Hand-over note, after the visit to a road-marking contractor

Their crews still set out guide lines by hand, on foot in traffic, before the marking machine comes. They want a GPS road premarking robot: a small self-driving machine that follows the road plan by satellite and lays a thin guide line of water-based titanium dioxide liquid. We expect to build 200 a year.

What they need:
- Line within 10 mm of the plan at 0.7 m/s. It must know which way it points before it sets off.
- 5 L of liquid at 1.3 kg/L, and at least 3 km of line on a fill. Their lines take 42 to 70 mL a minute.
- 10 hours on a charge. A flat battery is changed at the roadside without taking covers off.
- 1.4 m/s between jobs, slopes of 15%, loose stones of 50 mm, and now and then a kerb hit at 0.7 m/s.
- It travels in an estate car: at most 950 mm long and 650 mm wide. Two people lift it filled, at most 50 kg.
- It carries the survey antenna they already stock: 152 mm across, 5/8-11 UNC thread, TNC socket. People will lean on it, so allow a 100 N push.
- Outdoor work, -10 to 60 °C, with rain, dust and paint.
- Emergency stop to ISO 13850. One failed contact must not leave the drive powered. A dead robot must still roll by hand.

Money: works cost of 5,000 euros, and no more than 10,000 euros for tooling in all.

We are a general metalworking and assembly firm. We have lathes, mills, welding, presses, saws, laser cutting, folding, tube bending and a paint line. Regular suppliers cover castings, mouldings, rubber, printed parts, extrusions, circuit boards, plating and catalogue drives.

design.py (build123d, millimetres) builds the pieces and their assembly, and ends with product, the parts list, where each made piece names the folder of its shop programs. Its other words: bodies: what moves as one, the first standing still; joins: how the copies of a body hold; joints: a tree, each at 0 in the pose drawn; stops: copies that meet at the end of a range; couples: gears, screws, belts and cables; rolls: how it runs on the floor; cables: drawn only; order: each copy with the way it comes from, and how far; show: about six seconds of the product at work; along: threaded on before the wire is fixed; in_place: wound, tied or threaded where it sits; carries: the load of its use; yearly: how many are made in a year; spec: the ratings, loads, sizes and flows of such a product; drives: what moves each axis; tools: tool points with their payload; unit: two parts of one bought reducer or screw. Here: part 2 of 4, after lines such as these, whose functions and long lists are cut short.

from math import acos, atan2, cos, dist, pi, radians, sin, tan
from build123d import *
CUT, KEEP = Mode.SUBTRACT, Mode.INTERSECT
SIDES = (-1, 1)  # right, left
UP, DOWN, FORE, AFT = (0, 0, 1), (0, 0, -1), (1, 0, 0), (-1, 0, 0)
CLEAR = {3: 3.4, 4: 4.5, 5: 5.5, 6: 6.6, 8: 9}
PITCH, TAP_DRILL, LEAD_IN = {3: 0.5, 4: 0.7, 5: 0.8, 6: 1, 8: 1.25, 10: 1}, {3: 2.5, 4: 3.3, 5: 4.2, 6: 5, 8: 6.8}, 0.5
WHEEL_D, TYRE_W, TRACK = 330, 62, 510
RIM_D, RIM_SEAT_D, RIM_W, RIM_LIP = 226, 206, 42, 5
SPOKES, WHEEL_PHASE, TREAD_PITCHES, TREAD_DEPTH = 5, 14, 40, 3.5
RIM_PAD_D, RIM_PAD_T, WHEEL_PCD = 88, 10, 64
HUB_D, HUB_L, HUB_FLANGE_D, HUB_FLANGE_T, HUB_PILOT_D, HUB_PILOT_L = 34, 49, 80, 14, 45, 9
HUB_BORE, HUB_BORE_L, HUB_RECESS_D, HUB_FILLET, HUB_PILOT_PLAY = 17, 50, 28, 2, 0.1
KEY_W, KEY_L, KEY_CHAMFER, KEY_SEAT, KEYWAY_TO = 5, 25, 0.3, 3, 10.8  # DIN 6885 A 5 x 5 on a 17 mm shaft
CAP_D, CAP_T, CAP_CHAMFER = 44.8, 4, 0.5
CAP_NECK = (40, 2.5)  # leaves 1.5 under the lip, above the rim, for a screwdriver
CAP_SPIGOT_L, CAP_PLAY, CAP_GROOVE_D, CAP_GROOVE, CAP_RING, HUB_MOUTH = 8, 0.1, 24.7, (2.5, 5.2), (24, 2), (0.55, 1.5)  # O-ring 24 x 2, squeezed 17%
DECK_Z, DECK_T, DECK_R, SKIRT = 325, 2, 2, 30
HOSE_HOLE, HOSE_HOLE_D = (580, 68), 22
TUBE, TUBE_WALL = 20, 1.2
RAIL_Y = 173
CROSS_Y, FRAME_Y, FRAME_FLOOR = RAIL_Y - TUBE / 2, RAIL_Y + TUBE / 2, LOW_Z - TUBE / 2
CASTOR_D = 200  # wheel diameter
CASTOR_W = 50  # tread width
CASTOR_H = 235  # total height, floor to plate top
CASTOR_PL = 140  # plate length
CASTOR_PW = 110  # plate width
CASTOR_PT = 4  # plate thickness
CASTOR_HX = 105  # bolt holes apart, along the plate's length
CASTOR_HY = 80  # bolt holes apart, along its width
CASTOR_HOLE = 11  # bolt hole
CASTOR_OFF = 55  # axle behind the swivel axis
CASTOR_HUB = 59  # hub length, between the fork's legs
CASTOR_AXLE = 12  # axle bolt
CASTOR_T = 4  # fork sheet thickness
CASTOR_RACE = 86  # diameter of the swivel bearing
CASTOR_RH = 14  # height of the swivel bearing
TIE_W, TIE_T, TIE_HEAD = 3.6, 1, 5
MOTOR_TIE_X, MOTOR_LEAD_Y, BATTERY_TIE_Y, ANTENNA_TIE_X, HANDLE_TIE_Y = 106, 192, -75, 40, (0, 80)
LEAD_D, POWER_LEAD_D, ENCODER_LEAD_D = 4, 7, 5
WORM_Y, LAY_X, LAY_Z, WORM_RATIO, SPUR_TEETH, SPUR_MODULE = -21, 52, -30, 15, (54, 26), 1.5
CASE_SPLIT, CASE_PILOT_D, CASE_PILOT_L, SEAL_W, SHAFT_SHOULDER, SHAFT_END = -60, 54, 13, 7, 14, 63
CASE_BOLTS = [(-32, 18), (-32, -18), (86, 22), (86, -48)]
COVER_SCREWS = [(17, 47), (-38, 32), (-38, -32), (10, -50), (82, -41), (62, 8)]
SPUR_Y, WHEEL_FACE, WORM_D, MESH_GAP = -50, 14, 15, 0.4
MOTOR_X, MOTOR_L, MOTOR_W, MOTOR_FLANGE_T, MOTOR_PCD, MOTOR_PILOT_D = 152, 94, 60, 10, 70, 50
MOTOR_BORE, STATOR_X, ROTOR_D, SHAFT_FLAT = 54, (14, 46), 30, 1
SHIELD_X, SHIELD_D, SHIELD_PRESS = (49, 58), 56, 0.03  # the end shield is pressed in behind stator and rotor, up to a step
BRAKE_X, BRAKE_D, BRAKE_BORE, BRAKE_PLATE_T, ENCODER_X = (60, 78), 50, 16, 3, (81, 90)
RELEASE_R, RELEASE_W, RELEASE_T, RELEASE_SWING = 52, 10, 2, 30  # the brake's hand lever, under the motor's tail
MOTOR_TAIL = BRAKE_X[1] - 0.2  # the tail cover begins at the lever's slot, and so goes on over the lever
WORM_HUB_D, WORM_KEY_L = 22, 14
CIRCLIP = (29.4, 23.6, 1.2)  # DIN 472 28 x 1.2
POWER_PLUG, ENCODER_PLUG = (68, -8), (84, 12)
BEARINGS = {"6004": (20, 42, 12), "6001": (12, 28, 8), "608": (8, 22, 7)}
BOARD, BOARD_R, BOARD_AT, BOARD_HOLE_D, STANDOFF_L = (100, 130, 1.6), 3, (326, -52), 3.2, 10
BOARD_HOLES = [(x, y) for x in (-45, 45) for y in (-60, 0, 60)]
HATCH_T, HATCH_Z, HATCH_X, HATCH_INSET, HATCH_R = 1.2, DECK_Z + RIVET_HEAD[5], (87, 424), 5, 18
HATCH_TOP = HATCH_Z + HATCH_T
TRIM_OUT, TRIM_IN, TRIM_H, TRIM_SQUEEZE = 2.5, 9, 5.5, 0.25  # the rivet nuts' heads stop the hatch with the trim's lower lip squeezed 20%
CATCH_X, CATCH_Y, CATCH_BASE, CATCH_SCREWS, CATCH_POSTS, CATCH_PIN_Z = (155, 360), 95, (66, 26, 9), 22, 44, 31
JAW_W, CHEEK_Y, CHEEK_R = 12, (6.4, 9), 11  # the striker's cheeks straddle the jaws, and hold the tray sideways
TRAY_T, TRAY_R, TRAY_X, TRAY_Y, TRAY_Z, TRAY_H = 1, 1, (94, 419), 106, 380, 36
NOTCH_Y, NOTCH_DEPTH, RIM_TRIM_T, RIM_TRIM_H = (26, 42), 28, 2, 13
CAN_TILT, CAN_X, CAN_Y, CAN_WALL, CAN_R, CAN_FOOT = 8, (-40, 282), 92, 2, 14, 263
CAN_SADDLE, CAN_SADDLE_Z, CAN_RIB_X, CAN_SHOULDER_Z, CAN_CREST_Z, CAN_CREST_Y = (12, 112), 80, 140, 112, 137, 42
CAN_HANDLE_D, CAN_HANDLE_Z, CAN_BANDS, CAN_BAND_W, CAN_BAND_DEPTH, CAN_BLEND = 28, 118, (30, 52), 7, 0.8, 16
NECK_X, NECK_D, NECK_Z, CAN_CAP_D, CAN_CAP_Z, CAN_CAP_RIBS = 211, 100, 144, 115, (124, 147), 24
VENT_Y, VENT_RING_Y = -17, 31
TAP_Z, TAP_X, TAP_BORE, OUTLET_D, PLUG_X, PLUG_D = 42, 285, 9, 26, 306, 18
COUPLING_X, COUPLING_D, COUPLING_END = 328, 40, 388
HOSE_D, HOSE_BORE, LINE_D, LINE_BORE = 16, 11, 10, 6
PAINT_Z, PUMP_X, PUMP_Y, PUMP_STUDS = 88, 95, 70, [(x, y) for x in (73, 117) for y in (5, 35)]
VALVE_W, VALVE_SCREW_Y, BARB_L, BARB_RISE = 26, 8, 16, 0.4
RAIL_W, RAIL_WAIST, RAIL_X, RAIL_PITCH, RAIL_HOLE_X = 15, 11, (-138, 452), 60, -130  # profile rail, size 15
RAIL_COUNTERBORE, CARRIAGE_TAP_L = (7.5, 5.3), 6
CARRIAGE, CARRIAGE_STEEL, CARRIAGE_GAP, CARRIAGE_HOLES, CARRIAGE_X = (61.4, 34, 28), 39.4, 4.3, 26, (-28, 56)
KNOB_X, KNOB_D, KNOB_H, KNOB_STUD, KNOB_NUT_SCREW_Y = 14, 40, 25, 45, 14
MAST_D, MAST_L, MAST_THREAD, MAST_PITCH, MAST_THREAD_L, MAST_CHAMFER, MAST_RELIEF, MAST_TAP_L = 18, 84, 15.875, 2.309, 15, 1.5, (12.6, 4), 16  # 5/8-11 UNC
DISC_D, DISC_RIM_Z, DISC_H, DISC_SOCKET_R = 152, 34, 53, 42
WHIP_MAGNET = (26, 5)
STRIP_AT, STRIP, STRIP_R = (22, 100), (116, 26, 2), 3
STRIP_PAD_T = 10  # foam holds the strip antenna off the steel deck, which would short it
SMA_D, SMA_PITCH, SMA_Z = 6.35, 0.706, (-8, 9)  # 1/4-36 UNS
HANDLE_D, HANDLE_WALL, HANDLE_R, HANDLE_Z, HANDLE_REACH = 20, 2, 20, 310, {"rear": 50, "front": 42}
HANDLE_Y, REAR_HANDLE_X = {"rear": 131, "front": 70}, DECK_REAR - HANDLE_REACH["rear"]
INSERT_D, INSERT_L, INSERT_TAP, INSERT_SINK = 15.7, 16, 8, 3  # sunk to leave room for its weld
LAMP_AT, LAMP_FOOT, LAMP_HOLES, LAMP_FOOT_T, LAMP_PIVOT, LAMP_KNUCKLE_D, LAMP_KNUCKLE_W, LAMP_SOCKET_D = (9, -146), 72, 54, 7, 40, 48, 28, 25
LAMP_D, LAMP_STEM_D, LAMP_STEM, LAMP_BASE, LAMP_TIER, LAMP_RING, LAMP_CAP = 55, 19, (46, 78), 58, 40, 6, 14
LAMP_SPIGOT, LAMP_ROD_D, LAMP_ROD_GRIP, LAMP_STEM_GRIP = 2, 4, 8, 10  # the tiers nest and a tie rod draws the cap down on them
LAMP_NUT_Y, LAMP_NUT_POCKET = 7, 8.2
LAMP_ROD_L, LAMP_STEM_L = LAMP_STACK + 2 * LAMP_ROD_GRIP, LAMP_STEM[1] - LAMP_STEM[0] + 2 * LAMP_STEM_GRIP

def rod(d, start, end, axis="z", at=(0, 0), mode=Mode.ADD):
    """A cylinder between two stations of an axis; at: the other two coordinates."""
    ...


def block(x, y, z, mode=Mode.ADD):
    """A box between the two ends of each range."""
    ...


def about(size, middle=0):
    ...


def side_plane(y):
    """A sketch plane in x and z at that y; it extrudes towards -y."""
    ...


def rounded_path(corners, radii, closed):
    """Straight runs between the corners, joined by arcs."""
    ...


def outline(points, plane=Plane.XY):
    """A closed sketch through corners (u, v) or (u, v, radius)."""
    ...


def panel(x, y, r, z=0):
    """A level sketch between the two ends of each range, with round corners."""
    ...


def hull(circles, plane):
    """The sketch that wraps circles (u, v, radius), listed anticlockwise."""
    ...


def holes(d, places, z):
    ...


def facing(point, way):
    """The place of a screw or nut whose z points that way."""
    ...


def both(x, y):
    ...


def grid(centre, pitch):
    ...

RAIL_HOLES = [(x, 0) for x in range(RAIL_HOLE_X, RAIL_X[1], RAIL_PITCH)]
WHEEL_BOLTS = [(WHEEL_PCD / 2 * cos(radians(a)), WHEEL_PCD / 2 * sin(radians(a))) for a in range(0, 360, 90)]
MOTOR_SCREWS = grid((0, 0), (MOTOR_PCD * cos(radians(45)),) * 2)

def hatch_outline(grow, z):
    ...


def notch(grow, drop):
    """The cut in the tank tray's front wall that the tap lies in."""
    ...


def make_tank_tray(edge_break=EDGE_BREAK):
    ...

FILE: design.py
def make_hub_cap():
    spigot, r, neck, lip = (HUB_RECESS_D - CAP_PLAY) / 2, CAP_D / 2, CAP_NECK[0] / 2, CAP_NECK[1]
    with BuildPart() as cap:
        revolve(outline([(0, -CAP_SPIGOT_L), (spigot - LEAD_IN, -CAP_SPIGOT_L), (spigot, LEAD_IN - CAP_SPIGOT_L), (spigot, 0), (neck, 0), (neck, lip), (r, lip),
                         (r, CAP_T - CAP_CHAMFER), (r - CAP_CHAMFER, CAP_T), (0, CAP_T)], Plane.XZ), Axis.Z)
        with Locations((0, 0, -CAP_GROOVE[1])):
            add(ring(CAP_D, CAP_GROOVE_D, CAP_GROOVE[1] - CAP_GROOVE[0]), mode=CUT)
    return cap.part


def make_cap_ring():
    with BuildPart() as seal:
        Torus(sum(CAP_RING) / 2, CAP_RING[1] / 2)
    return seal.part


def handle(end):
    y, reach = HANDLE_Y[end], HANDLE_REACH[end]
    with BuildPart() as tube:
        with BuildLine() as path:
            FilletPolyline((0, -y), (reach, -y), (reach, y), (0, y), radius=HANDLE_R)
        with BuildSketch(Plane((0, -y, 0), z_dir=FORE)):
            Circle(HANDLE_D / 2)
            Circle(HANDLE_D / 2 - HANDLE_WALL, mode=CUT)
        sweep(path=path.line)
    return tube.part


def make_rear_handle():
    return handle("rear")


def make_front_handle():
    return handle("front")


def make_handle_insert():
    with BuildPart() as insert:
        add(ring(INSERT_D, INSERT_TAP, INSERT_L))
        chamfer(insert.edges().filter_by(GeomType.CIRCLE), LEAD_IN)
    return insert.part


def make_main_board():
    with BuildPart() as board:
        with BuildSketch():
            RectangleRounded(*BOARD[:2], BOARD_R)
        extrude(amount=BOARD[2])
        holes(BOARD_HOLE_D, BOARD_HOLES, (0, BOARD[2]))
    return board.part


# Wheels, about z, the outer face upwards

RIM_PAD_Z = FRAME_Y + SHAFT_SHOULDER + HUB_L + HUB_FLANGE_T - TRACK / 2


def make_rim():
    r, seat, w = RIM_D / 2, RIM_SEAT_D / 2, RIM_W / 2
    lip, pad = w + RIM_LIP, RIM_PAD_Z + RIM_PAD_T
    with BuildPart() as spoke:  # two blades with a groove between them
        blade = [(40, 9), (84, 18), (r - 4, 15)]
        extrude(outline([(x, -y) for x, y in blade] + blade[::-1]), amount=lip)
        extrude(outline([(38, RIM_PAD_Z + 1), (seat - 3, 12), (seat - 3, w + 1), (r - 4, w + 1), (r - 4, lip - 0.5), (84, lip - 0.5), (38, pad - 1)], Plane.XZ), amount=20, both=True, mode=KEEP)
        extrude(outline([(50, -2.5), (85, -12), (r, -9), (r, 9), (85, 12), (50, 2.5)], Plane.XY.offset(pad - 1)), amount=lip, mode=CUT)
    with BuildPart() as rim:
        revolve(outline([(seat - 3.5, -w), (r - 5, -lip), (r, -lip, 1.5), (r, -w), (seat, -w), (seat, w), (r, w), (r, lip, 1.5), (r - 5, lip), (r - 6, lip - 2), (seat - 3.5, w + 0.5)], Plane.XZ), Axis.Z)
        rod(RIM_PAD_D, RIM_PAD_Z, pad)
        with PolarLocations(0, SPOKES):
            add(spoke.part)
        rod(HUB_PILOT_D, RIM_PAD_Z, lip, mode=CUT)
        with Locations((0, 0, RIM_PAD_Z + 0.5)):
            Cone(HUB_PILOT_D / 2 + 1, HUB_PILOT_D / 2, 1, mode=CUT)
        holes(CLEAR[8], WHEEL_BOLTS, (RIM_PAD_Z, lip))
    return rim.part


def casing(sink):
    """Half the tyre's outer line from the bead to the crown, sunk by that much at the tread."""
    r, w = WHEEL_D / 2, TYRE_W / 2
    return [(RIM_SEAT_D / 2, RIM_W / 2), (RIM_D / 2 + 0.5, RIM_W / 2), (RIM_D / 2 + 2, w - 4.5), (r - 30, w + 0.5, 35), (r - 8 - sink, w - 3 - sink / 2, 13), (r - sink, 4), (r - sink, 0)]


def mirrored(half):
    return [(p[0], -p[1], *p[2:]) for p in half[:-1]] + half[-2::-1]


def make_tyre():
    r, pitch = WHEEL_D / 2, pi * WHEEL_D / TREAD_PITCHES
    with BuildPart() as lug:  # a stepped block beside the middle rib, and two ribs on the shoulder
        revolve(outline(mirrored(casing(0)), Plane.XZ), Axis.Z)
        with BuildSketch(Plane.YZ.offset(r - 21)):
            a = pitch / 2 - 1.8
            Polygon((-a, 6), (a, 6), (a, 11), (a + 4, 13), (a + 4, 19), (4 - a, 19), (4 - a, 13), (-a, 11), align=None)
            with Locations((4 - pitch / 4, 27), (4 + pitch / 4, 27)):
                Rectangle(pitch / 2 - 3.6, 11)
        extrude(amount=22, mode=KEEP)
        rod(2 * (r - 16), -TYRE_W, TYRE_W, mode=CUT)
        revolve(outline(mirrored(casing(TREAD_DEPTH + 1)), Plane.XZ), Axis.Z, mode=CUT)
    with BuildPart() as tyre:
        revolve(outline(mirrored(casing(TREAD_DEPTH)), Plane.XZ), Axis.Z)
        rod(WHEEL_D, -3.8, 3.8)
        rod(RIM_SEAT_D, -TYRE_W, TYRE_W, mode=CUT)
        revolve(tube_section(0, RIM_SEAT_D / 2 - 1), Axis.Z, mode=CUT)
        with PolarLocations(0, TREAD_PITCHES):
            add([lug.part, Rot(180, 0, 180 / TREAD_PITCHES) * lug.part], clean=False)
    return tyre.part


def tube_section(wall, base):
    r, w = WHEEL_D / 2 - 9 - wall, TYRE_W / 2 - 5.5 - wall
    return outline(mirrored([(base + wall, w - 9), (RIM_D / 2 + 2, w - 9), (r - 21, w, 12), (r, w - 7, 12), (r, 0)]), Plane.XZ)


def make_inner_tube():  # without its valve
    with BuildPart() as tube:
        revolve(tube_section(0, RIM_SEAT_D / 2), Axis.Z)
        revolve(tube_section(1.2, RIM_SEAT_D / 2), Axis.Z, mode=CUT)
    return tube.part


def make_key():
    with BuildPart() as key:
        with BuildSketch():
            SlotOverall(KEY_L, KEY_W)
        extrude(amount=KEY_W)
        chamfer(key.faces().sort_by(Axis.Z)[0].edges() + key.faces().sort_by(Axis.Z)[-1].edges(), KEY_CHAMFER)
    return key.part


def ring(outer, bore, length):
    with BuildPart() as part:
        rod(outer, 0, length)
        rod(bore, 0, length, mode=CUT)
    return part.part


# Gearmotor: worm and spur stage, servo motor with brake and encoder

LAY = (LAY_X, LAY_Z)
WORM = (WORM_Y, 0)
OUTPUT_BEARINGS, LAY_BEARINGS = (CASE_SPLIT - 12, -7), (CASE_SPLIT - 8, -11)
OUTPUT_PASSAGE = BEARINGS["6004"][1] + 1  # the outer bearing goes in on its shaft, from the cover's side
WORM_BEARINGS, MOTOR_BEARINGS, COUPLING = (25, 86), (1, 50), (110, 142)
CIRCLIP_X = WORM_BEARINGS[1] + BEARINGS["6001"][2]  # takes the worm's thrust towards the motor, 535 N at the peak
WORM_KEY = ((7.5 - KEY_SEAT, 7.5 - KEY_SEAT + KEY_W), about(KEY_W), about(WORM_KEY_L, WORM_Y + 1))
KEY_PLANE = Plane((HUB_BORE / 2 - KEY_SEAT, 0, SHAFT_SHOULDER + 24), UP, FORE)


def make_left_gear_case():
    spur = SPUR_Y + 10
    with BuildPart() as case:
        extrude(hull([(0, 0, 47), (*LAY, 30)], side_plane(CASE_SPLIT)), amount=spur + 4 - CASE_SPLIT, dir=(0, 1, 0))
        extrude(hull([(0, 0, 28), (*LAY, 30)], side_plane(0)), amount=-spur, dir=(0, -1, 0))
        extrude(outline([(-41, 27, 8), (-41, -27, 8), (52, -58, 20), (95, -58, 8), (95, 31, 8)], side_plane(0)), amount=6)
        for p in CASE_BOLTS:
            rod(15, -15, 0, "y", p)
        for p in COVER_SCREWS:
            rod(10, CASE_SPLIT, spur + 4, "y", p)
        rod(CASE_PILOT_D, 0, CASE_PILOT_L, "y")
        chamfer(case.edges().group_by(Axis.Y)[-1], 1)
        rod(36, 12, COUPLING[0] + 4, "x", WORM)
        with BuildSketch(Plane.YZ.offset(COUPLING[0] + 4)):  # bell
            with Locations(WORM):
                RectangleRounded(MOTOR_W, MOTOR_W, 5)
        extrude(amount=MOTOR_X - COUPLING[0] - 4)
        extrude(hull([(0, 0, 43), (*LAY, 25)], side_plane(CASE_SPLIT)), amount=spur - CASE_SPLIT, dir=(0, 1, 0), mode=CUT)
        rod(50, spur, LAY_BEARINGS[1], "y", LAY, CUT)
        rod(28, LAY_BEARINGS[1], LAY_BEARINGS[1] + 8, "y", LAY, CUT)
        rod(22, LAY_BEARINGS[1], LAY_BEARINGS[1] + 9, "y", LAY, CUT)
        rod(OUTPUT_PASSAGE, spur, OUTPUT_BEARINGS[1], "y", mode=CUT)
        rod(42, OUTPUT_BEARINGS[1], OUTPUT_BEARINGS[1] + 12, "y", mode=CUT)
        rod(35, 0, CASE_PILOT_L, "y", mode=CUT)
        rod(22, WORM_BEARINGS[0], WORM_BEARINGS[1], "x", WORM, CUT)
        rod(17, WORM_BEARINGS[0] - 1, WORM_BEARINGS[0], "x", WORM, CUT)  # only the outer ring bears on the floor
        rod(28, WORM_BEARINGS[1], COUPLING[0], "x", WORM, CUT)
        rod(CIRCLIP[0], CIRCLIP_X, CIRCLIP_X + CIRCLIP[2] + 0.1, "x", WORM, CUT)
        rod(32, COUPLING[0] - 4, MOTOR_X, "x", WORM, CUT)
        rod(MOTOR_PILOT_D, COUPLING[0] + 10, MOTOR_X, "x", WORM, CUT)
        for p in CASE_BOLTS:
            rod(6, -13, 0, "y", p, CUT)
        for p in COVER_SCREWS:
            rod(4, CASE_SPLIT, CASE_SPLIT + 12, "y", p, CUT)
        for y, z in MOTOR_SCREWS:
            rod(5, MOTOR_X - 13, MOTOR_X, "x", (WORM_Y + y, z), CUT)
    return case.part


def make_left_gear_cover():
    with BuildPart() as cover:
        extrude(hull([(0, 0, 47), (*LAY, 30)], side_plane(CASE_SPLIT)), amount=4, dir=(0, -1, 0))
        for p in COVER_SCREWS:
            rod(10, CASE_SPLIT - 4, CASE_SPLIT, "y", p)
            rod(CLEAR[4], CASE_SPLIT - 4, CASE_SPLIT, "y", p, CUT)
        for at, size, floor in (((0, 0), 42, OUTPUT_BEARINGS[0]), (LAY, 28, LAY_BEARINGS[0])):
            rod(size + 8, floor - 4, CASE_SPLIT, "y", at)
            rod(size, floor, CASE_SPLIT, "y", at, CUT)
            rod(size - 6, floor - 1, CASE_SPLIT, "y", at, CUT)
    return cover.part


def make_right_gear_case():
    return mirror(make_left_gear_case(), Plane.XZ)


def make_right_gear_cover():
    return mirror(make_left_gear_cover(), Plane.XZ)


def make_output_shaft():
    with BuildPart() as shaft:
        rod(20, OUTPUT_BEARINGS[0], SHAFT_SHOULDER)
        rod(HUB_BORE - 0.03, SHAFT_SHOULDER, SHAFT_END)
        chamfer(shaft.edges().group_by(Axis.Z)[-1], 0.8)
        rod(24, CASE_SPLIT, OUTPUT_BEARINGS[1])
        rod(SPUR_TEETH[0] * SPUR_MODULE - MESH_GAP, *about(WHEEL_FACE, SPUR_Y))
        for s in SIDES:  # the gear's web
            with Locations((0, 0, SPUR_Y + s * 5 - 2)):
                add(ring(66, 32, 4), mode=CUT)
        with BuildSketch(KEY_PLANE):
            SlotOverall(KEY_L, KEY_W)
        extrude(amount=KEY_W, mode=CUT)
        rod(6, SHAFT_END - 18, SHAFT_END, mode=CUT)
    return shaft.part


def make_layshaft():
    with BuildPart() as shaft:
        rod(12, LAY_BEARINGS[0], LAY_BEARINGS[1] + 7.5)
        rod(15, CASE_SPLIT, LAY_BEARINGS[1])
        rod(19, SPUR_Y, WORM_Y - WHEEL_FACE / 2)
        rod(SPUR_TEETH[1] * SPUR_MODULE - MESH_GAP, *about(WHEEL_FACE, SPUR_Y))
        block(*WORM_KEY, CUT)
    return shaft.part


def make_worm_wheel():  # bronze: its roots bear 90 MPa at the peak torque
    start = WORM_Y - WHEEL_FACE / 2
    with BuildPart() as wheel:
        rod(-2 * LAY_Z - WORM_D + 3, *about(WHEEL_FACE, WORM_Y))
        with Locations((0, 0, WORM_Y)):
            Torus(-LAY_Z, WORM_D / 2 + MESH_GAP, mode=CUT)
        with Locations((0, 0, start), (0, 0, WORM_Y + 2.5)):  # the web
            add(ring(38, WORM_HUB_D, WHEEL_FACE / 2 - 2.5), mode=CUT)
        rod(WORM_HUB_D, start, LAY_BEARINGS[1])
        rod(15, start, LAY_BEARINGS[1], mode=CUT)
        block((0, WORM_KEY[0][1] + 0.3), WORM_KEY[1], (start, LAY_BEARINGS[1]), CUT)
    return wheel.part


def make_worm_wheel_key():
    with BuildPart() as key:
        block(*WORM_KEY)
    return key.part


def make_circlip():  # without its lugs
    with BuildPart() as clip:
        add(ring(*CIRCLIP))
        block((0, CIRCLIP[0]), about(5), (0, CIRCLIP[2]), CUT)
    return clip.part


def flatted(d, start, end):
    """A shaft's end with the flat that carries its torque."""
    with BuildPart() as part:
        rod(d, start, end)
        block((d / 2 - SHAFT_FLAT, d), about(d), (start, end), CUT)
    return part.part


def make_worm():
    with BuildPart() as worm:
        rod(8, WORM_BEARINGS[0] + 0.5, WORM_BEARINGS[0] + 7)
        rod(11, WORM_BEARINGS[0] + 7, LAY_X)
        rod(WORM_D, *about(36, LAY_X))
        rod(14, LAY_X, WORM_BEARINGS[1])
        rod(12, WORM_BEARINGS[1], COUPLING[0])
        add(flatted(12, COUPLING[0], sum(COUPLING) / 2 - 2))
    return worm.part


def make_drive_coupling():
    with BuildPart() as coupling:
        rod(26, *COUPLING)
        with Locations((0, 0, sum(COUPLING) / 2 - 4)):  # the rubber spider
            add(ring(26, 24, 8), mode=CUT)
        add(flatted(12, *COUPLING), mode=CUT)
    return coupling.part


def bearing_ring(size, outer):
    bore, d, width = BEARINGS[size]
    pitch, ball = (d + bore) / 2, 0.3 * (d - bore)
    with BuildPart() as part:
        if outer:
            add(ring(d, pitch + 0.6 * ball, width))
        else:
            add(ring(pitch - 0.6 * ball, bore, width))
        with Locations((0, 0, width / 2)):  # the row of balls turns with the inner ring
            Torus(pitch / 2, ball / 2 + 0.03 * outer, mode=CUT if outer else Mode.ADD)
    return part.part


def lip_seal(shaft, outer):
    """A rotary shaft seal, open to the grease at its top; the lip is drawn free, a little under the shaft."""
    r, h, w = shaft / 2, (outer - shaft) / 2, SEAL_W
    case = [(0.93, 0), (1, 0.1), (1, 0.9), (0.93, 1), (0.76, 1), (0.72, 0.95), (0.72, 0.28)]
    lip = [(0.3, 0.28), (0.25, 0.42), (0.4, 0.6), (0.4, 0.8), (0.3, 0.95), (0.23, 0.95), (-0.04, 0.72), (0.205, 0.28), (0.22, 0)]
    with BuildPart() as seal:
        revolve(outline([(r + a * h, b * w) for a, b in case] + [(r + a * w, b * w) for a, b in lip], Plane.XZ), Axis.Z)
    return seal.part


def motor_section(x):
    with BuildSketch(Plane.YZ.offset(x)) as sketch:
        Rectangle(MOTOR_W, MOTOR_W)
        with Locations(*MOTOR_SCREWS):  # grooves for the flange screws
            Circle(4.6, mode=CUT)
        with GridLocations(MOTOR_W, MOTOR_W, 2, 2):
            Rectangle(15, 15, rotation=45, mode=CUT)
    return sketch.sketch


def make_motor_housing():
    with BuildPart() as housing:
        with BuildSketch(Plane.YZ):
            RectangleRounded(MOTOR_W, MOTOR_W, 5)
        extrude(amount=MOTOR_FLANGE_T)
        extrude(motor_section(MOTOR_FLANGE_T), amount=MOTOR_TAIL - MOTOR_FLANGE_T)
        rod(MOTOR_PILOT_D, -3, 0, "x")
        rod(MOTOR_BORE, MOTOR_FLANGE_T + 1, SHIELD_X[0], "x", mode=CUT)
        rod(20, -3, MOTOR_FLANGE_T + 1, "x", mode=CUT)
        rod(28, MOTOR_BEARINGS[0], MOTOR_FLANGE_T + 1, "x", mode=CUT)
        rod(SHIELD_D, SHIELD_X[0], MOTOR_TAIL, "x", mode=CUT)
        rod(SHIELD_D + LEAD_IN, SHIELD_X[1], MOTOR_TAIL, "x", mode=CUT)
        for p in MOTOR_SCREWS:
            rod(CLEAR[5], 0, MOTOR_FLANGE_T, "x", p, CUT)
    return housing.part


def make_motor_end_shield():
    with BuildPart() as shield:
        rod(SHIELD_D + SHIELD_PRESS, *SHIELD_X)
        chamfer(shield.edges().group_by(Axis.Z)[0], LEAD_IN)
        rod(22, SHIELD_X[0], MOTOR_BEARINGS[1] + 7, mode=CUT)
        rod(17, *SHIELD_X, mode=CUT)
    return shield.part


def make_motor_tail_cover():
    with BuildPart() as cover:
        extrude(motor_section(MOTOR_TAIL), amount=MOTOR_L - MOTOR_TAIL)
        rod(MOTOR_BORE, MOTOR_TAIL, MOTOR_L - 2, "x", mode=CUT)
        with BuildSketch(Plane.YZ.offset(MOTOR_TAIL)):  # the slot that stops the release lever at both ends
            for turn in range(-RELEASE_SWING // 2, RELEASE_SWING, RELEASE_SWING // 2):
                Rectangle(RELEASE_W, RELEASE_R, rotation=turn, align=(Align.CENTER, Align.MAX))
        extrude(amount=RELEASE_T + 0.4, mode=CUT)
    return cover.part


def make_brake_release_lever():
    """Turned, it draws the brake's plate back on ramps, stays there in a notch, and opens a switch that blocks the drive; these lie inside the brake."""
    x = (BRAKE_X[1], BRAKE_X[1] + RELEASE_T)
    with BuildPart() as lever:
        rod(BRAKE_D, *x, "x")
        block(x, about(RELEASE_W), (-RELEASE_R, 0))
        block((x[0], x[0] + 14), about(RELEASE_W), (-RELEASE_R, RELEASE_T - RELEASE_R))
        rod(40.2, *x, "x", mode=CUT)
    return lever.part


def make_motor_plugs():
    y = MOTOR_W / 2
    with BuildPart() as plugs:
        for (x, z), size, height in ((POWER_PLUG, 17, 14), (ENCODER_PLUG, 13, 11)):
            block(about(size, x), (y, y + height), about(size, z))
            rod(size - 5, x - size / 2 - 12, x, "x", (y + height / 2, z))
            rod(5, y + height, y + height + 1.5, "y", (x, z))
        block((POWER_PLUG[0] - 8, ENCODER_PLUG[0] + 8), (y, y + 1), (-18, 19))
    return plugs.part


def make_motor_stator():
    with BuildPart() as stator:
        rod(MOTOR_BORE, *STATOR_X)
        rod(ROTOR_D + 1, *STATOR_X, mode=CUT)
        with BuildSketch(Plane.XY.offset(STATOR_X[0])):
            with PolarLocations(ROTOR_D / 2 + 4, 12):
                Rectangle(9, 2)
        extrude(amount=STATOR_X[1] - STATOR_X[0], mode=CUT)
    return stator.part


def make_motor_rotor():
    with BuildPart() as rotor:
        add(flatted(12, sum(COUPLING) / 2 + 2 - MOTOR_X, COUPLING[1] - MOTOR_X))
        rod(12, COUPLING[1] - MOTOR_X, MOTOR_BEARINGS[0] + 8)
        rod(15, MOTOR_BEARINGS[0] + 8, MOTOR_BEARINGS[1])
        rod(ROTOR_D, *STATOR_X)
        rod(8, MOTOR_BEARINGS[1], BRAKE_X[0])
        add(flatted(8, BRAKE_X[0], ENCODER_X[1] - 3))
    return rotor.part


def make_brake():
    start, end = BRAKE_X
    with BuildPart() as brake:
        rod(BRAKE_D, SHIELD_X[1] + BRAKE_PLATE_T, end)
        rod(BRAKE_BORE, start, end, mode=CUT)
        rod(42, start + 1, start + 5, mode=CUT)
        with Locations((0, 0, start + 8)):  # coil room
            add(ring(42, 24, 7), mode=CUT)
    return brake.part


def make_brake_disc():
    with BuildPart() as disc:
        rod(40, BRAKE_X[0] + 1.15, BRAKE_X[0] + 4.85)
        with BuildSketch(Plane.XY.offset(BRAKE_X[0])):
            RegularPolygon(7, 6)
        extrude(amount=8)
        add(flatted(8, *BRAKE_X), mode=CUT)
    return disc.part


def make_encoder():
    with BuildPart() as encoder:
        rod(40, BRAKE_X[1], ENCODER_X[1])
        rod(34, BRAKE_X[1], ENCODER_X[1] - 2, mode=CUT)
    return encoder.part


def make_encoder_disc():
    with BuildPart() as disc:
        rod(14, ENCODER_X[0], ENCODER_X[1] - 3)
        rod(30, ENCODER_X[1] - 4, ENCODER_X[1] - 3)
        add(flatted(8, *ENCODER_X), mode=CUT)
    return disc.part


# Castor, hanging from z = 0

def make_castor_plate():
    with BuildPart() as plate:
        with Locations((0, 0, -CASTOR_PT / 2)):
            Box(CASTOR_PL, CASTOR_PW, CASTOR_PT)
        fillet(plate.edges().filter_by(Axis.Z), 2.5 * CASTOR_PT)
        with GridLocations(CASTOR_HX, CASTOR_HY, 2, 2):
            Hole(CASTOR_HOLE / 2)
        with Locations((0, 0, -CASTOR_PT)):  # upper ball race
            Cone(0.36 * CASTOR_RACE, 0.46 * CASTOR_RACE, 0.45 * CASTOR_RH, rotation=(180, 0, 0), align=(Align.CENTER, Align.CENTER, Align.MIN))
        floor = CASTOR_PT + CASTOR_RH + CASTOR_T
        with Locations((0, 0, -floor / 2 - 0.2)):  # king pin, riveted under the fork
            Cylinder(CASTOR_AXLE / 2 + 1, floor + 0.4 - CASTOR_PT)
        with Locations((0, 0, -floor - 0.2)):
            Cone(0.8 * CASTOR_AXLE + 1, 0.6 * CASTOR_AXLE, 0.3 * CASTOR_AXLE, rotation=(180, 0, 0), align=(Align.CENTER, Align.CENTER, Align.MIN))
        Cylinder(0.8 * CASTOR_AXLE, CASTOR_PT, mode=Mode.SUBTRACT)  # the pin's head lies sunk in the plate
    return plate.part


def make_castor_fork():
    top, axle = -CASTOR_PT - CASTOR_RH, CASTOR_D / 2 - CASTOR_H
    with BuildPart() as fork:
        with BuildSketch(Plane.YZ):  # bent sheet: a crown and two legs
            with Locations((0, top - CASTOR_H)):
                RectangleRounded(CASTOR_HUB + 2 * CASTOR_T, 2 * CASTOR_H, 2.5 * CASTOR_T)
                RectangleRounded(CASTOR_HUB, 2 * CASTOR_H - 2 * CASTOR_T, 1.5 * CASTOR_T, mode=Mode.SUBTRACT)
        extrude(amount=2 * CASTOR_D, both=True)
        with BuildSketch(Plane.XZ):  # outline from the side
            with Locations((-CASTOR_OFF, axle)):
                Circle(1.3 * CASTOR_AXLE)
            with Locations((0, top - CASTOR_RH / 2)):
                Rectangle(CASTOR_RACE, CASTOR_RH)
            make_hull()
        extrude(amount=CASTOR_D, both=True, mode=Mode.INTERSECT)
        with Locations((0, 0, top)):  # lower ball race
            Cone(CASTOR_RACE / 2, 0.46 * CASTOR_RACE, 0.5 * CASTOR_RH, align=(Align.CENTER, Align.CENTER, Align.MIN))
        with Locations((0, 0, top)):
            Cylinder(CASTOR_AXLE / 2 + 1.1, 3 * CASTOR_RH, mode=Mode.SUBTRACT)
        with Locations(Location((-CASTOR_OFF, 0, axle), (90, 0, 0))):
            Cylinder(CASTOR_AXLE / 2, CASTOR_HUB + 2 * CASTOR_T + 1.6 * CASTOR_AXLE)
        for side in (-1, 1):  # bolt head and nut
            with BuildSketch(Plane((-CASTOR_OFF, side * (CASTOR_HUB / 2 + CASTOR_T), axle), (1, 0, 0), (0, side, 0))):
                RegularPolygon(0.8 * CASTOR_AXLE, 6, major_radius=False)
            extrude(amount=0.65 * CASTOR_AXLE)
    return fork.part


def make_castor_wheel():
    with BuildPart() as wheel:
        with Locations(Location((-CASTOR_OFF, 0, CASTOR_D / 2 - CASTOR_H), (90, 0, 0))):
            Cylinder(CASTOR_D / 2, CASTOR_W)
        fillet(wheel.edges().filter_by(GeomType.CIRCLE), 0.16 * CASTOR_W)
        for side in (-1, 1):
            with Locations(Location((-CASTOR_OFF, side * CASTOR_W / 2, CASTOR_D / 2 - CASTOR_H), (90, 0, 0))):
                Cylinder(0.38 * CASTOR_D, 0.06 * CASTOR_W, mode=Mode.SUBTRACT)  # the rim lies in from the tread
                Cylinder(0.33 * CASTOR_D, 0.6 * CASTOR_W, mode=Mode.SUBTRACT)
        with Locations(Location((-CASTOR_OFF, 0, CASTOR_D / 2 - CASTOR_H), (90, 0, 0))):
            Cylinder(0.9 * CASTOR_AXLE + 2, CASTOR_HUB - 0.4)
            Cylinder(CASTOR_AXLE / 2 + 0.1, 2 * CASTOR_HUB, mode=Mode.SUBTRACT)
    return wheel.part


# Antenna slide and antennas

def rail_section(play, x):
    w, n, h = RAIL_W / 2 + play, RAIL_WAIST / 2 + play, RAIL_W
    half = [(w, -play), (w, 0.45 * h), (n, 0.58 * h), (n, 0.68 * h), (w, 0.8 * h), (w, 0.95 * h + play), (w - 0.05 * h, h + play)]
    return outline(half + [(-y, z) for y, z in half[::-1]], Plane.YZ.offset(x))


def make_profile_rail():
    with BuildPart() as rail:
        extrude(rail_section(0, RAIL_X[0]), amount=RAIL_X[1] - RAIL_X[0])
        with Locations(*[(*p, RAIL_W) for p in RAIL_HOLES]):
            CounterBoreHole(CLEAR[4] / 2, RAIL_COUNTERBORE[0] / 2, RAIL_COUNTERBORE[1])
    return rail.part


def make_rail_cap():  # stands on the counterbore's floor, so that the knob may bear on it
    with BuildPart() as cap:
        rod(RAIL_COUNTERBORE[0], -RAIL_COUNTERBORE[1], 0)
    return cap.part


def make_carriage():
    length, width, height = CARRIAGE
    with BuildPart() as carriage:
        block(about(CARRIAGE_STEEL), about(width), (CARRIAGE_GAP, height))
        block(about(length), about(width - 1), (CARRIAGE_GAP, height - 1.2))
        extrude(rail_section(0.15, 0), amount=length, both=True, mode=CUT)
        holes(4, grid((0, 0), (CARRIAGE_HOLES, CARRIAGE_HOLES)), (height - CARRIAGE_TAP_L, height))
    return carriage.part


def make_knob_nut():
    with BuildPart() as nut:
        for s in SIDES:
            extrude(hull([(0, 0, 9.5), (0, s * KNOB_NUT_SCREW_Y, 5.5)], Plane.XY), amount=4, dir=UP)
        rod(14, 0, 11)
        rod(8, 0, 11, mode=CUT)
        holes(CLEAR[3], both(0, KNOB_NUT_SCREW_Y), (0, 4))
    return nut.part


def make_star_knob():
    with BuildPart() as knob:
        with BuildSketch(Plane.XY.offset(KNOB_H / 2)) as star:
            Circle(KNOB_D / 2)
            with PolarLocations(0.58 * KNOB_D, 6):
                Circle(0.17 * KNOB_D, mode=CUT)
            fillet(star.vertices(), 2.5)
        extrude(amount=KNOB_H / 2)
        fillet(knob.edges().group_by(Axis.Z)[-1], 2)
        with Locations((0, 0, KNOB_H / 4)):
            Cone(7, 10, KNOB_H / 2)
        rod(8, 0, KNOB_H, mode=CUT)
        rod(13, KNOB_H - 2, KNOB_H, mode=CUT)
    return knob.part


def make_knob_stud():
    with BuildPart() as stud:
        rod(8, -KNOB_STUD, KNOB_H - 2)
        chamfer(stud.edges().group_by(Axis.Z)[0], 0.8)
    return stud.part


def make_knob_cap():
    with BuildPart() as cap:
        rod(13, KNOB_H - 2, KNOB_H + 0.3)
    return cap.part


def make_antenna_base():
    r = DISC_D / 2
    with BuildPart() as base:
        revolve(outline([(0, 0), (15, 0), (21, 8), (23, 19), (r - 22, DISC_RIM_Z - 8, 30), (r, DISC_RIM_Z - 3), (r, DISC_RIM_Z), (r - 3, DISC_RIM_Z), (r - 22, DISC_RIM_Z - 5), (0, DISC_RIM_Z - 5)], Plane.XZ), Axis.Z)
        rod(MAST_THREAD, 0, MAST_THREAD_L + 2, mode=CUT)
        rod(13, 4, DISC_RIM_Z - 6, at=(0, DISC_SOCKET_R))  # TNC socket
    return base.part


def make_antenna_dome():
    with BuildPart() as dome:
        for wall, mode in ((0, Mode.ADD), (2, CUT)):
            r = DISC_D / 2 - 0.5 - wall
            with BuildSketch(Plane.XZ):
                with BuildLine():
                    crown = Spline((0, DISC_H - wall), (0.6 * r, DISC_H - 5 - wall), (r - 4, DISC_RIM_Z + 5 - wall), (r, DISC_RIM_Z), tangents=((1, 0), (0.3, -1)))
                    Polyline(crown @ 1, (0, DISC_RIM_Z), crown @ 0)
                make_face()
            revolve(axis=Axis.Z, mode=mode)
    return dome.part


def make_antenna_element():
    z = DISC_RIM_Z - 5
    with BuildPart() as stack:  # shield, board and two dielectric patches
        for d, height in ((80, 4), (112, 5), (88, 11), (68, 16)):
            rod(d, z + 4 * (d > 100), z + height)
    return stack.part


def whip_antenna(height, coils):
    wire = [p for z in coils for p in ((1, z - 9), (4.5, z - 8), (4.5, z + 8), (1, z + 9))]
    tip = [(1, height - 14), (2, height - 14), (2, height - 1), (1, height), (0, height)]
    with BuildPart() as whip:
        revolve(outline([(0, 0), (15, 0), (15, 6), (13, 10), (5, 22), (2.5, 46), (1, 48)] + wire + tip, Plane.XZ), Axis.Z)
        rod(WHIP_MAGNET[0], 0, WHIP_MAGNET[1], mode=CUT)
    return whip.part


def make_whip_magnet():
    with BuildPart() as magnet:
        rod(WHIP_MAGNET[0], 0, WHIP_MAGNET[1])
    return magnet.part


def make_strip_antenna():
    with BuildPart() as part:
        with BuildSketch():
            RectangleRounded(*STRIP[:2], STRIP_R)
        extrude(amount=STRIP[2])
    return part.part


def make_strip_pad():
    with BuildPart() as pad:
        with BuildSketch():
            RectangleRounded(*STRIP[:2], STRIP_R)
        extrude(amount=STRIP_PAD_T)
    return pad.part


def make_aerial_nut():
    with BuildPart() as nut:
        with BuildSketch():
            RegularPolygon(4, 6, major_radius=False)
            Circle(SMA_D / 2, mode=CUT)
        extrude(amount=2)
    return nut.part

def make_aerial_socket():
    with BuildPart() as socket:
        with BuildSketch():
            RegularPolygon(4, 6, major_radius=False)
        extrude(amount=-2)
        rod(SMA_D, *SMA_Z)
        rod(4.2, SMA_Z[1] - 3, SMA_Z[1], mode=CUT)
    return socket.part


# Stack light: the foot stands on z = 0, the knuckle and the base are drawn about the pivot, the rest each from its own z = 0

def make_lamp_foot():
    r, w, z = LAMP_KNUCKLE_D / 2, LAMP_KNUCKLE_W / 2, LAMP_PIVOT
    with BuildPart() as foot:
        with BuildSketch():
            RectangleRounded(LAMP_FOOT, LAMP_FOOT, 9)
        extrude(amount=LAMP_FOOT_T)
        fillet(foot.edges().group_by(Axis.Z)[-1], 1.5)
        with BuildSketch(Plane.XY.offset(LAMP_FOOT_T)):  # a cross of ribs between the screws
            Rectangle(LAMP_FOOT - 6, 34)
            Rectangle(34, LAMP_FOOT - 6)
        extrude(amount=4, taper=30)
        rod(40, LAMP_FOOT_T, z - r - 0.5)
        rod(2 * r, 0, w, "y", (0, z))
        s = LAMP_SOCKET_D / 2  # the socket meets one shoulder upright, the other folded
        extrude(outline([(-r - 4, LAMP_FOOT_T), (r - 4, LAMP_FOOT_T), (s + 5, z + r + 3), (s, z + r + 3), (s, z - s), (-r - 4, z - s)], side_plane(w)), amount=w)
        rod(2 * r - 10, 0, w - 5, "y", (0, z), CUT)
        rod(12, 0, w, "y", (0, z))
        rod(CLEAR[5], 0, w, "y", (0, z), CUT)
        with BuildSketch(Plane((0, LAMP_NUT_Y, z), z_dir=(0, 1, 0))):
            RegularPolygon(LAMP_NUT_POCKET / 2, 6, major_radius=False)
        extrude(amount=w - LAMP_NUT_Y, mode=CUT)
        block(about(10), (-4, w - 5), (0, z - r + 7), CUT)
        rod(30, 0, 4, mode=CUT)
        holes(CLEAR[5], grid((0, 0), (LAMP_HOLES, LAMP_HOLES)), (0, z))
    return foot.part


def make_lamp_knuckle():
    r, w = LAMP_KNUCKLE_D / 2, LAMP_KNUCKLE_W / 2
    with BuildPart() as knuckle:
        with BuildSketch(Plane.XY.offset(r - 8)):
            RectangleRounded(LAMP_SOCKET_D, LAMP_SOCKET_D, 10)
        extrude(amount=LAMP_STEM[0] - r + 8)
        rod(2 * r + 1, 0, w, "y", mode=CUT)
        rod(2 * r, -w, 0, "y")
        fillet(knuckle.edges().filter_by(GeomType.CIRCLE).group_by(Axis.Y)[0], 1)
        rod(2 * r - 10, 6 - w, 0, "y", mode=CUT)
        rod(LAMP_STEM_D, LAMP_STEM[0] - LAMP_STEM_GRIP, LAMP_STEM[0], mode=CUT)
        rod(10, r - 8, LAMP_STEM[0], at=(0, -3), mode=CUT)
        rod(12, -w, 0, "y")
        rod(CLEAR[5], -w, 0, "y", mode=CUT)
        rod(17, -w, 3 - w, "y", mode=CUT)
    return knuckle.part


def make_lamp_base():
    r, z = LAMP_D / 2, LAMP_STEM[1]
    with BuildPart() as base:
        revolve(outline([(LAMP_STEM_D / 2, z), (r, z, 3), (r, z + LAMP_BASE), (r - 2, z + LAMP_BASE), (r - 2, z + LAMP_STEM_GRIP), (LAMP_STEM_D / 2, z + LAMP_STEM_GRIP)], Plane.XZ), Axis.Z)
        top = z + LAMP_BASE
        block(about(LAMP_D - 3), about(10), (top - LAMP_ROD_GRIP - 2, top - LAMP_SPIGOT))  # bridge for the tie rod
        rod(LAMP_ROD_D, top - LAMP_ROD_GRIP, top, mode=CUT)
    return base.part


def make_lamp_lens():
    r = LAMP_D / 2
    ribs = [p for z in range(0, LAMP_TIER, 4) for p in ((r - 0.5, z), (r, z + 2))]
    with BuildPart() as lens:
        revolve(outline(ribs + [(r - 0.5, LAMP_TIER), (r - 2, LAMP_TIER), (r - 2, 0.5), (0, 0.5), (0, -LAMP_SPIGOT), (r - 2, -LAMP_SPIGOT), (r - 2, 0)], Plane.XZ), Axis.Z)
        rod(16, 0, LAMP_TIER - 6)  # LED column
        rod(CLEAR[LAMP_ROD_D], -LAMP_SPIGOT, LAMP_TIER, mode=CUT)
    return lens.part


def make_lamp_ring():
    r = LAMP_D / 2
    with BuildPart() as spacer:
        revolve(outline([(r, 0), (r, LAMP_RING), (r - 2, LAMP_RING), (r - 2, 2), (r - 4, 2), (r - 4, -LAMP_SPIGOT), (r - 2, -LAMP_SPIGOT), (r - 2, 0)], Plane.XZ), Axis.Z)
    return spacer.part


def make_lamp_tie_rod():
    with BuildPart() as tie:
        rod(LAMP_ROD_D, 0, LAMP_ROD_L)
    return tie.part


def make_lamp_cap():
    r = LAMP_D / 2
    with BuildPart() as cap:
        revolve(outline([(r - 4, -LAMP_SPIGOT), (r - 2, -LAMP_SPIGOT), (r - 2, 0), (r, 0), (r, LAMP_CAP - 2, 3), (0, LAMP_CAP), (0, LAMP_CAP - 2), (r - 4, LAMP_CAP - 5)], Plane.XZ), Axis.Z)
        rod(10, 0, LAMP_CAP - 2)
        rod(LAMP_ROD_D, 0, LAMP_ROD_GRIP, mode=CUT)
    return cap.part


# Buttons, the deck's top at z = 0

def button_body(collar_d, collar_h, bore, depth, contacts):
    with BuildPart() as body:
        rod(collar_d, 1, collar_h)
        chamfer(body.edges().group_by(Axis.Z)[-1], 1)
        rod(22, -depth, 1)
        rod(bore, -4, collar_h, mode=CUT)
        with Locations((0, 0, -depth - 3.5)):
            with GridLocations(10, 10, contacts, 2):
                Box(3, 0.8, 7)
    return body.part


def make_stop_button_head():
    with BuildPart() as head:
        revolve(outline([(0, 1), (7.95, 1), (7.95, 17), (20, 17), (20, 30, 4), (0, 33)], Plane.XZ), Axis.Z)
        with Locations((0, 0, 22)):
            with PolarLocations(20.5, 18):
                Cylinder(1.3, 10, mode=CUT)
        with Locations((0, 0, 31)):  # the ring and dot on its face
            add(ring(28, 26.5, 2), mode=CUT)
        rod(7, 32, 33, mode=CUT)
    return head.part


def make_power_button_cap():
    with BuildPart() as cap:
        with BuildSketch(Plane.XY.offset(8)):  # the bar that the fingers turn
            RectangleRounded(26, 10, 3, rotation=-35)
        extrude(amount=11)
        fillet(cap.edges().group_by(Axis.Z)[-1], 1.5)
        rod(26, 7.2, 10)
        rod(18.9, -2, 8)
    return cap.part


def make_button_nut():
    with BuildPart() as nut:
        with BuildSketch(Plane.XY.offset(-DECK_T)):
            RegularPolygon(12.5, 6, major_radius=False)
            Circle(11, mode=CUT)
        extrude(amount=-4)
    return nut.part


# Edge trims and spring catches

def make_hatch_trim():
    with BuildPart() as trim:
        extrude(hatch_outline(TRIM_OUT, DECK_Z - TRIM_SQUEEZE), amount=TRIM_H + TRIM_SQUEEZE)
        extrude(hatch_outline(-TRIM_IN, DECK_Z), amount=TRIM_H, both=True, mode=CUT)
        fillet(trim.edges().group_by(Axis.Z)[-1], 2)
        extrude(hatch_outline(0, HATCH_Z), amount=HATCH_T, mode=CUT)
    return trim.part


def make_tray_trim():
    top, t = TRAY_Z + TRAY_H, RIM_TRIM_T

    def wall(grow, r, z):
        x0, x1, y = TRAY_X[0] - grow, TRAY_X[1] + grow, TRAY_Y + grow
        return outline([(x0, -y, r), (x1, -y, r), (x1, y, r), (x0, y, r)], Plane.XY.offset(z))

    with BuildPart() as trim:
        extrude(wall(t, 4, top + t - RIM_TRIM_H), amount=RIM_TRIM_H)
        extrude(notch(5, RIM_TRIM_H - t), amount=TRAY_T + t, both=True)
        block(about(20, TRAY_X[1] + t + 10), about(2 * TRAY_Y), about(4 * TRAY_H, top), CUT)
        block(about(20, TRAY_X[1]), about(2 * TRAY_Y), (top + t, top + TRAY_H), CUT)
        block(about(20, TRAY_X[1]), about(2 * TRAY_Y), (TRAY_Z - TRAY_H, TRAY_Z + TRAY_T + TRAY_R), CUT)
        extrude(wall(-TRAY_T - t, 1, TRAY_Z), amount=2 * TRAY_H, mode=CUT)
        extrude(notch(-1, -t), amount=10, both=True, mode=CUT)
        add(make_tank_tray(edge_break=0), mode=CUT)
    return trim.part


CATCH_H = TRAY_Z - HATCH_TOP


def make_catch_body():
    length, width, height = CATCH_BASE
    with BuildPart() as body:
        block(about(length), about(width), (0, height))
        chamfer(body.edges().filter_by(Axis.Z), 2)
        for s in SIDES:
            rod(5, height, CATCH_PIN_Z + 8, at=(s * CATCH_POSTS / 2, 0))
            jaw = [(0, height), (10, height), (5, 15), (13, 21), (16, CATCH_PIN_Z + 4), (27, CATCH_PIN_Z + 4), (27, CATCH_PIN_Z + 8), (7, CATCH_PIN_Z + 8), (0, 20)]
            extrude(outline([(s * x, z) for x, z in jaw], Plane.XZ), amount=JAW_W / 2, both=True)
            extrude(outline([(-15, height), (15, height), (0, 21, 5)], side_plane(s * (JAW_W / 2 + 1))), amount=1, both=True)  # the ear of the jaws' pivot
        rod(18, -7, 7, "y", (0, CATCH_PIN_Z), CUT)
        rod(7, -9, 9, "y", (0, 14))
        holes(4, [(x, 0) for x in about(CATCH_SCREWS)], (0, height - 1))
    return body.part


def make_catch_spring():
    height = CATCH_PIN_Z + 4 - CATCH_BASE[2]
    turns = [p for k in range(6) for p in ((4.2, k * height / 6), (5.6, (k + 0.3) * height / 6), (5.6, (k + 0.6) * height / 6))]
    with BuildPart() as spring:
        revolve(outline([(2.8, 0)] + turns + [(4.2, height), (2.8, height)], Plane.XZ), Axis.Z)
    return spring.part


def make_catch_striker():
    with BuildPart() as striker:
        block(about(40), about(18), (CATCH_H - 9, CATCH_H))
        cheek = [(0, CATCH_PIN_Z, CHEEK_R), (14, CATCH_H - 7, 2), (-14, CATCH_H - 7, 2)]
        for s in SIDES:
            extrude(hull(cheek, side_plane(s * CHEEK_Y[0])), amount=CHEEK_Y[1] - CHEEK_Y[0], dir=(0, s, 0))
        rod(18, -CHEEK_Y[1], CHEEK_Y[1], "y", (0, CATCH_PIN_Z))
        rod(9, -CHEEK_Y[1], CHEEK_Y[1], "y", (0, CATCH_PIN_Z), CUT)
        holes(4, [(x, 0) for x in about(CATCH_SCREWS)], (CATCH_H - 9, CATCH_H))
    return striker.part


# Canister, tap and coupling

def canister_form(wall):
    x0, x1, y, r = CAN_X[0] + wall, CAN_X[1] - wall, CAN_Y - wall, CAN_R - wall

    def rounded(points, plane, length, edge):
        with BuildPart() as part:
            extrude(outline(points, plane), amount=length)
            fillet(part.edges(), edge)
        return part.part

    shoulder, crest = CAN_SHOULDER_Z - wall / 2, CAN_CREST_Z - wall
    gable = [(-y, 2 * CAN_R + wall), (y, 2 * CAN_R + wall), (y, shoulder), (CAN_CREST_Y, crest), (-CAN_CREST_Y, crest), (-y, shoulder)]
    toe, top = CAN_FOOT + CAN_R - wall, CAN_SHOULDER_Z + 6 - wall
    with BuildPart() as form:
        add(rounded([(x0, wall), (toe, wall), (toe, CAN_SADDLE_Z - wall), (x0, CAN_SADDLE_Z - wall)], side_plane(y), 2 * y, r))
        add(rounded([(CAN_SADDLE[1] + 4 + wall, CAN_R + wall), (x1, CAN_R + wall), (x1, top), (CAN_SADDLE[1] + 4 + wall, top)], side_plane(y - 1), 2 * y - 2, r + 4))
        narrow = [(u - (u > 0) * 0.5 + (u < 0) * 0.5, v) for u, v in gable]
        add(rounded(narrow, Plane.YZ.offset(x0 + 0.5), CAN_SADDLE[0] - x0 - wall, r - 3))
        add(rounded(narrow, Plane.YZ.offset(CAN_SADDLE[1] + wall), CAN_RIB_X - CAN_SADDLE[1] - 2 * wall, r - 5))
        rod(CAN_HANDLE_D - 2 * wall, CAN_SADDLE[0] - 14, CAN_SADDLE[1] + 14, "x", (0, CAN_HANDLE_Z))
        s0, s1, floor = CAN_SADDLE[0] - wall, CAN_SADDLE[1] + wall, CAN_SADDLE_Z - wall
        for end, way in ((s0, 1), (s1, -1)):  # the saddle and the handle blend into the two ribs
            reach = CAN_BLEND + wall + 0.5
            blend = [(end - 5 * way, floor - 5), (end + reach * way, floor - 5), (end + reach * way, floor), (end, floor, CAN_BLEND + wall), (end, floor + reach), (end - 5 * way, floor + reach)]
            extrude(outline(blend, Plane.XZ), amount=y - CAN_R - 2, both=True)
            with Locations(facing((end + 5 * way, 0, CAN_HANDLE_Z), (way, 0, 0))):
                Cone(CAN_HANDLE_D / 2 + 3 - wall, CAN_HANDLE_D / 2 - 0.5 - wall, 20)
        rod(NECK_D - 2 * wall, CAN_SHOULDER_Z - 10, NECK_Z + wall, at=(NECK_X, 0))
        rod(OUTLET_D if not wall else TAP_BORE + 5, CAN_FOOT, TAP_X + 8 + wall, "x", (0, TAP_Z))
    return form.part


def make_canister():
    with BuildPart() as can:
        add(canister_form(0))
        for s in SIDES:  # two bands and a label panel on each side
            with BuildSketch(side_plane(s * CAN_Y)):
                with Locations(*[(x, z) for x in (32, 212) for z in CAN_BANDS]):
                    SlotOverall(92, CAN_BAND_W)
                with Locations((122, sum(CAN_BANDS) / 2)):
                    RectangleRounded(68, 36, 4)
            extrude(amount=CAN_BAND_DEPTH, both=True, mode=CUT)
        with BuildPart(mode=CUT):  # the bands run on round the rear end and the front corners
            for z in CAN_BANDS:
                block((CAN_X[0] - 1, CAN_X[0] + 20), about(2 * CAN_Y + 2), about(CAN_BAND_W, z))
                for s in SIDES:
                    block((CAN_X[1] - 18, CAN_X[1] + 1), (s * 30, s * (CAN_Y + 1)), about(CAN_BAND_W, z))
            for x, y, r in (((CAN_X[0], 0), CAN_Y, CAN_R - 1.5), ((0, CAN_X[1]), CAN_Y - 1, CAN_R + 3)):
                extrude(panel((x[0] + CAN_BAND_DEPTH, x[1] - CAN_BAND_DEPTH), about(2 * (y - CAN_BAND_DEPTH)), r), amount=CAN_SADDLE_Z, mode=CUT)
        add(canister_form(CAN_WALL), mode=CUT)
    return can.part


def make_canister_cap():
    r, (z0, z1) = CAN_CAP_D / 2, CAN_CAP_Z
    with BuildPart() as cap:
        revolve(outline([(NECK_D / 2, z0), (r - 1.5, z0), (r - 1.5, z1, 4), (r - 10, z1), (r - 11, z1 - 1), (0, z1 - 1), (0, NECK_Z), (NECK_D / 2, NECK_Z)], Plane.XZ), Axis.Z)
        with Locations((0, 0, z0 + 8)):
            with PolarLocations(r - 2, CAN_CAP_RIBS):
                Box(4, 6, 16)
        rod(8, NECK_Z, z1, at=(0, VENT_Y), mode=CUT)
    return cap.part


def make_vent_plug():
    z = CAN_CAP_Z[1] - 1
    with BuildPart() as plug:
        with BuildSketch(Plane.XY.offset(z)):
            with Locations((0, VENT_Y), (0, VENT_RING_Y)):
                Circle(11)
            with Locations((0, (VENT_Y + VENT_RING_Y) / 2)):
                Rectangle(6, VENT_RING_Y - VENT_Y)
            with Locations((0, VENT_RING_Y)):
                Circle(6, mode=CUT)
        extrude(amount=2)
        rod(14, z, z + 10, at=(0, VENT_Y))
        rod(8, NECK_Z - 3, z, at=(0, VENT_Y))
        rod(1.5, NECK_Z - 3, z + 10, at=(0, VENT_Y), mode=CUT)
    return plug.part


TAP = (0, TAP_Z)
NIPPLE_D, NIPPLE_END, LEVER_Z = 16, COUPLING_X + 24, TAP_Z + 26
PAWL_L, PAWL_T, PAWL_BARB, PAWL_GROOVE = 16, 1.2, 0.5, 3


def make_tap_body():
    with BuildPart() as tap:
        rod(38, TAP_X - 2, TAP_X + 11, "x", TAP)
        rod(28, TAP_X, COUPLING_X, "x", TAP)
        rod(NIPPLE_D - 2 * PAWL_BARB, COUPLING_X, NIPPLE_END, "x", TAP)
        rod(NIPPLE_D, COUPLING_X + PAWL_GROOVE, NIPPLE_END, "x", TAP)
        rod(PLUG_D + 7, TAP_Z - 15, LEVER_Z, at=(PLUG_X, 0))
        block((PLUG_X + 5, PLUG_X + 11), (-11, -5), (TAP_Z, LEVER_Z + 4))  # the lever's stops
        block((PLUG_X - 11, PLUG_X - 5), (5, 11), (TAP_Z, LEVER_Z + 4))
        rod(OUTLET_D, TAP_X - 2, TAP_X + 8, "x", TAP, CUT)
        rod(TAP_BORE, TAP_X, NIPPLE_END, "x", TAP, CUT)
        rod(PLUG_D, TAP_Z - 11, LEVER_Z + 4, at=(PLUG_X, 0), mode=CUT)
    return tap.part


def make_tap_lever():
    with BuildPart() as lever:
        with BuildSketch(Plane.XY.offset(LEVER_Z + 4.5)):
            with Locations((PLUG_X, 0)):
                Circle(12)
            with Locations((PLUG_X + 16, 0)):
                SlotOverall(36, 15)
        extrude(amount=16)
        fillet(lever.edges().group_by(Axis.Z)[-1], 3)
        rod(36, -12, 12, "y", (PLUG_X + 18, LEVER_Z + 36), CUT)  # the hollow for the thumb
        rod(PLUG_D, TAP_Z - 11, LEVER_Z + 5, at=(PLUG_X, 0))
        block((PLUG_X, PLUG_X + 12), about(10), (LEVER_Z + 0.5, LEVER_Z + 5))
        rod(TAP_BORE, TAP_X, NIPPLE_END, "x", TAP, CUT)
    return lever.part


def sleeve(points):
    with BuildPart() as part:
        revolve(outline([(COUPLING_X + x, r) for x, r in points]), Axis.X)
    return part.part


def make_coupling_body():
    nipple, end = NIPPLE_END - COUPLING_X, COUPLING_END - COUPLING_X
    r, room, spigot = NIPPLE_D / 2, NIPPLE_D / 2 + PAWL_T + 1.5, (HOSE_BORE + BARB_RISE) / 2
    pawl = [(PAWL_GROOVE, r), (PAWL_GROOVE, r - PAWL_BARB), (PAWL_GROOVE - 1, r - PAWL_BARB), (0.3, r + 0.2), (0.3, r + PAWL_T), (PAWL_L, r + PAWL_T), (PAWL_L, room), (0, room)]
    with BuildPart() as body:
        add(sleeve(pawl + [(0, 14), (33, 14), (33, 17.5), (44, 17.5), (44, 13), (54, 13), (54, HOSE_D / 2), (42, HOSE_D / 2), (42, spigot),
                           (50, spigot), (50, HOSE_BORE / 2 + BARB_RISE), (end - 2, HOSE_BORE / 2), (end - 2, TAP_BORE / 2), (nipple, TAP_BORE / 2), (nipple, r)]))
        with BuildSketch(Plane.YZ.offset(COUPLING_X)):  # slits between the pawls
            with PolarLocations(r, 4):
                Rectangle(2 * PAWL_T + 1, 4)
        extrude(amount=PAWL_L, mode=CUT)
    return body.part


def make_coupling_sleeve():
    r = COUPLING_D / 2
    return sleeve([(0, 14), (0, r - 2), (2, r), (8, r), (8, r - 3), (25, r - 3), (25, r), (31, r), (33, r - 2), (33, 14)])


def make_coupling_grip():
    r = COUPLING_D / 2
    return sleeve([(8, r - 3), (8, r - 0.5), (12, r - 0.5), (13, r - 1.5), (14, r - 0.5), (19, r - 0.5), (20, r - 1.5), (21, r - 0.5), (25, r - 0.5), (25, r - 3)])


def make_coupling_nut():
    end = COUPLING_END - COUPLING_X
    with BuildPart() as nut:
        add(sleeve([(44, 13), (44, 17), (end - 5, 16), (end, 12), (end, HOSE_D / 2), (54, HOSE_D / 2), (54, 13)]))
        with BuildSketch(Plane.YZ.offset(COUPLING_X + 47)):  # flutes
            with PolarLocations(19.5, 8):
                Circle(4.5)
        extrude(amount=end - 47, mode=CUT)
    return nut.part


CANISTER_PLACE = Location((TRAY_X[0] + TRAY_T + RIM_TRIM_T, 0, TRAY_Z + TRAY_T + CAN_R + CAN_FOOT * sin(radians(CAN_TILT)) - CAN_R * cos(radians(CAN_TILT))), (0, CAN_TILT, 0))
CANISTER_X, CANISTER_Z = (CANISTER_PLACE.x_axis.direction, CANISTER_PLACE.z_axis.direction)
STRAINER_X, PUMP_PORT = PUMP_X + 20, (PUMP_Y, PAINT_Z)
BARB_X = STRAINER_X + 48


def on_canister(x, y, z):
    return tuple((CANISTER_PLACE * Pos(x, y, z)).position)


def hose(path, d, bore):
    with BuildPart() as part:
        with BuildSketch(Plane(path @ 0, z_dir=path % 0)):
            Circle(d / 2)
            Circle(bore / 2, mode=CUT)
        sweep(path=path)
    return part.part


def make_feed_hose():
    route = [on_canister(COUPLING_X + 42, *TAP), on_canister(COUPLING_END + 22, *TAP), (575, 44, 392), (*HOSE_HOLE, DECK_Z + 12), (*HOSE_HOLE, 277), (505, 106, 274),
             (376, 172, 208), (290, 158, 110), (226, *PUMP_PORT), (BARB_X, *PUMP_PORT)]
    return hose(rounded_path(route, [0, 42, 42, 42, 3 * HOSE_D, 100, 100, 90, 60, 0], False), HOSE_D, HOSE_BORE)


def cable_tie(circles):
    """A tie drawn tight round circles in x and y; its head sits on the one farthest along x."""
    u, v, r = max(circles, key=lambda c: c[0] + c[2])
    with BuildPart() as tie:
        extrude(hull([(*c[:2], c[2] + TIE_T) for c in circles], Plane.XY), amount=TIE_W / 2, both=True)
        with Locations((u + r + TIE_HEAD / 2, v)):
            Box(TIE_HEAD, TIE_HEAD, TIE_W + 2 * TIE_T)
        extrude(hull(circles, Plane.XY), amount=TIE_W, both=True, mode=CUT)
    return tie.part


def tube_tie(*leads):
    """A tie round a frame tube and the leads on its -x side."""
    r = 2 * TUBE_WALL
    return cable_tie([(u * (TUBE / 2 - r), v * (TUBE / 2 - r), r) for u, v in ((-1, -1), (1, -1), (1, 1), (-1, 1))] + list(leads))


def make_motor_lead_tie():
    return tube_tie(*[(RAIL_Y - MOTOR_LEAD_Y, s * POWER_LEAD_D / 2, POWER_LEAD_D / 2 + 1) for s in SIDES[::-1]])


def make_lead_tie():
    return tube_tie(*[(-(TUBE + LEAD_D) / 2, s * LEAD_D / 2, LEAD_D / 2) for s in SIDES[::-1]])


def make_handle_tie():
    return cable_tie([(0, 0, HANDLE_D / 2), ((HANDLE_D + LEAD_D) / 2, 0, LEAD_D / 2)])


def barb(bore, root, tip, axis, at):
    """A hose tail with a ridge that stretches the hose."""
    rod(bore, root, tip, axis, at)
    rod(bore + 2 * BARB_RISE, root + 0.6 * (tip - root), root + 0.85 * (tip - root), axis, at)
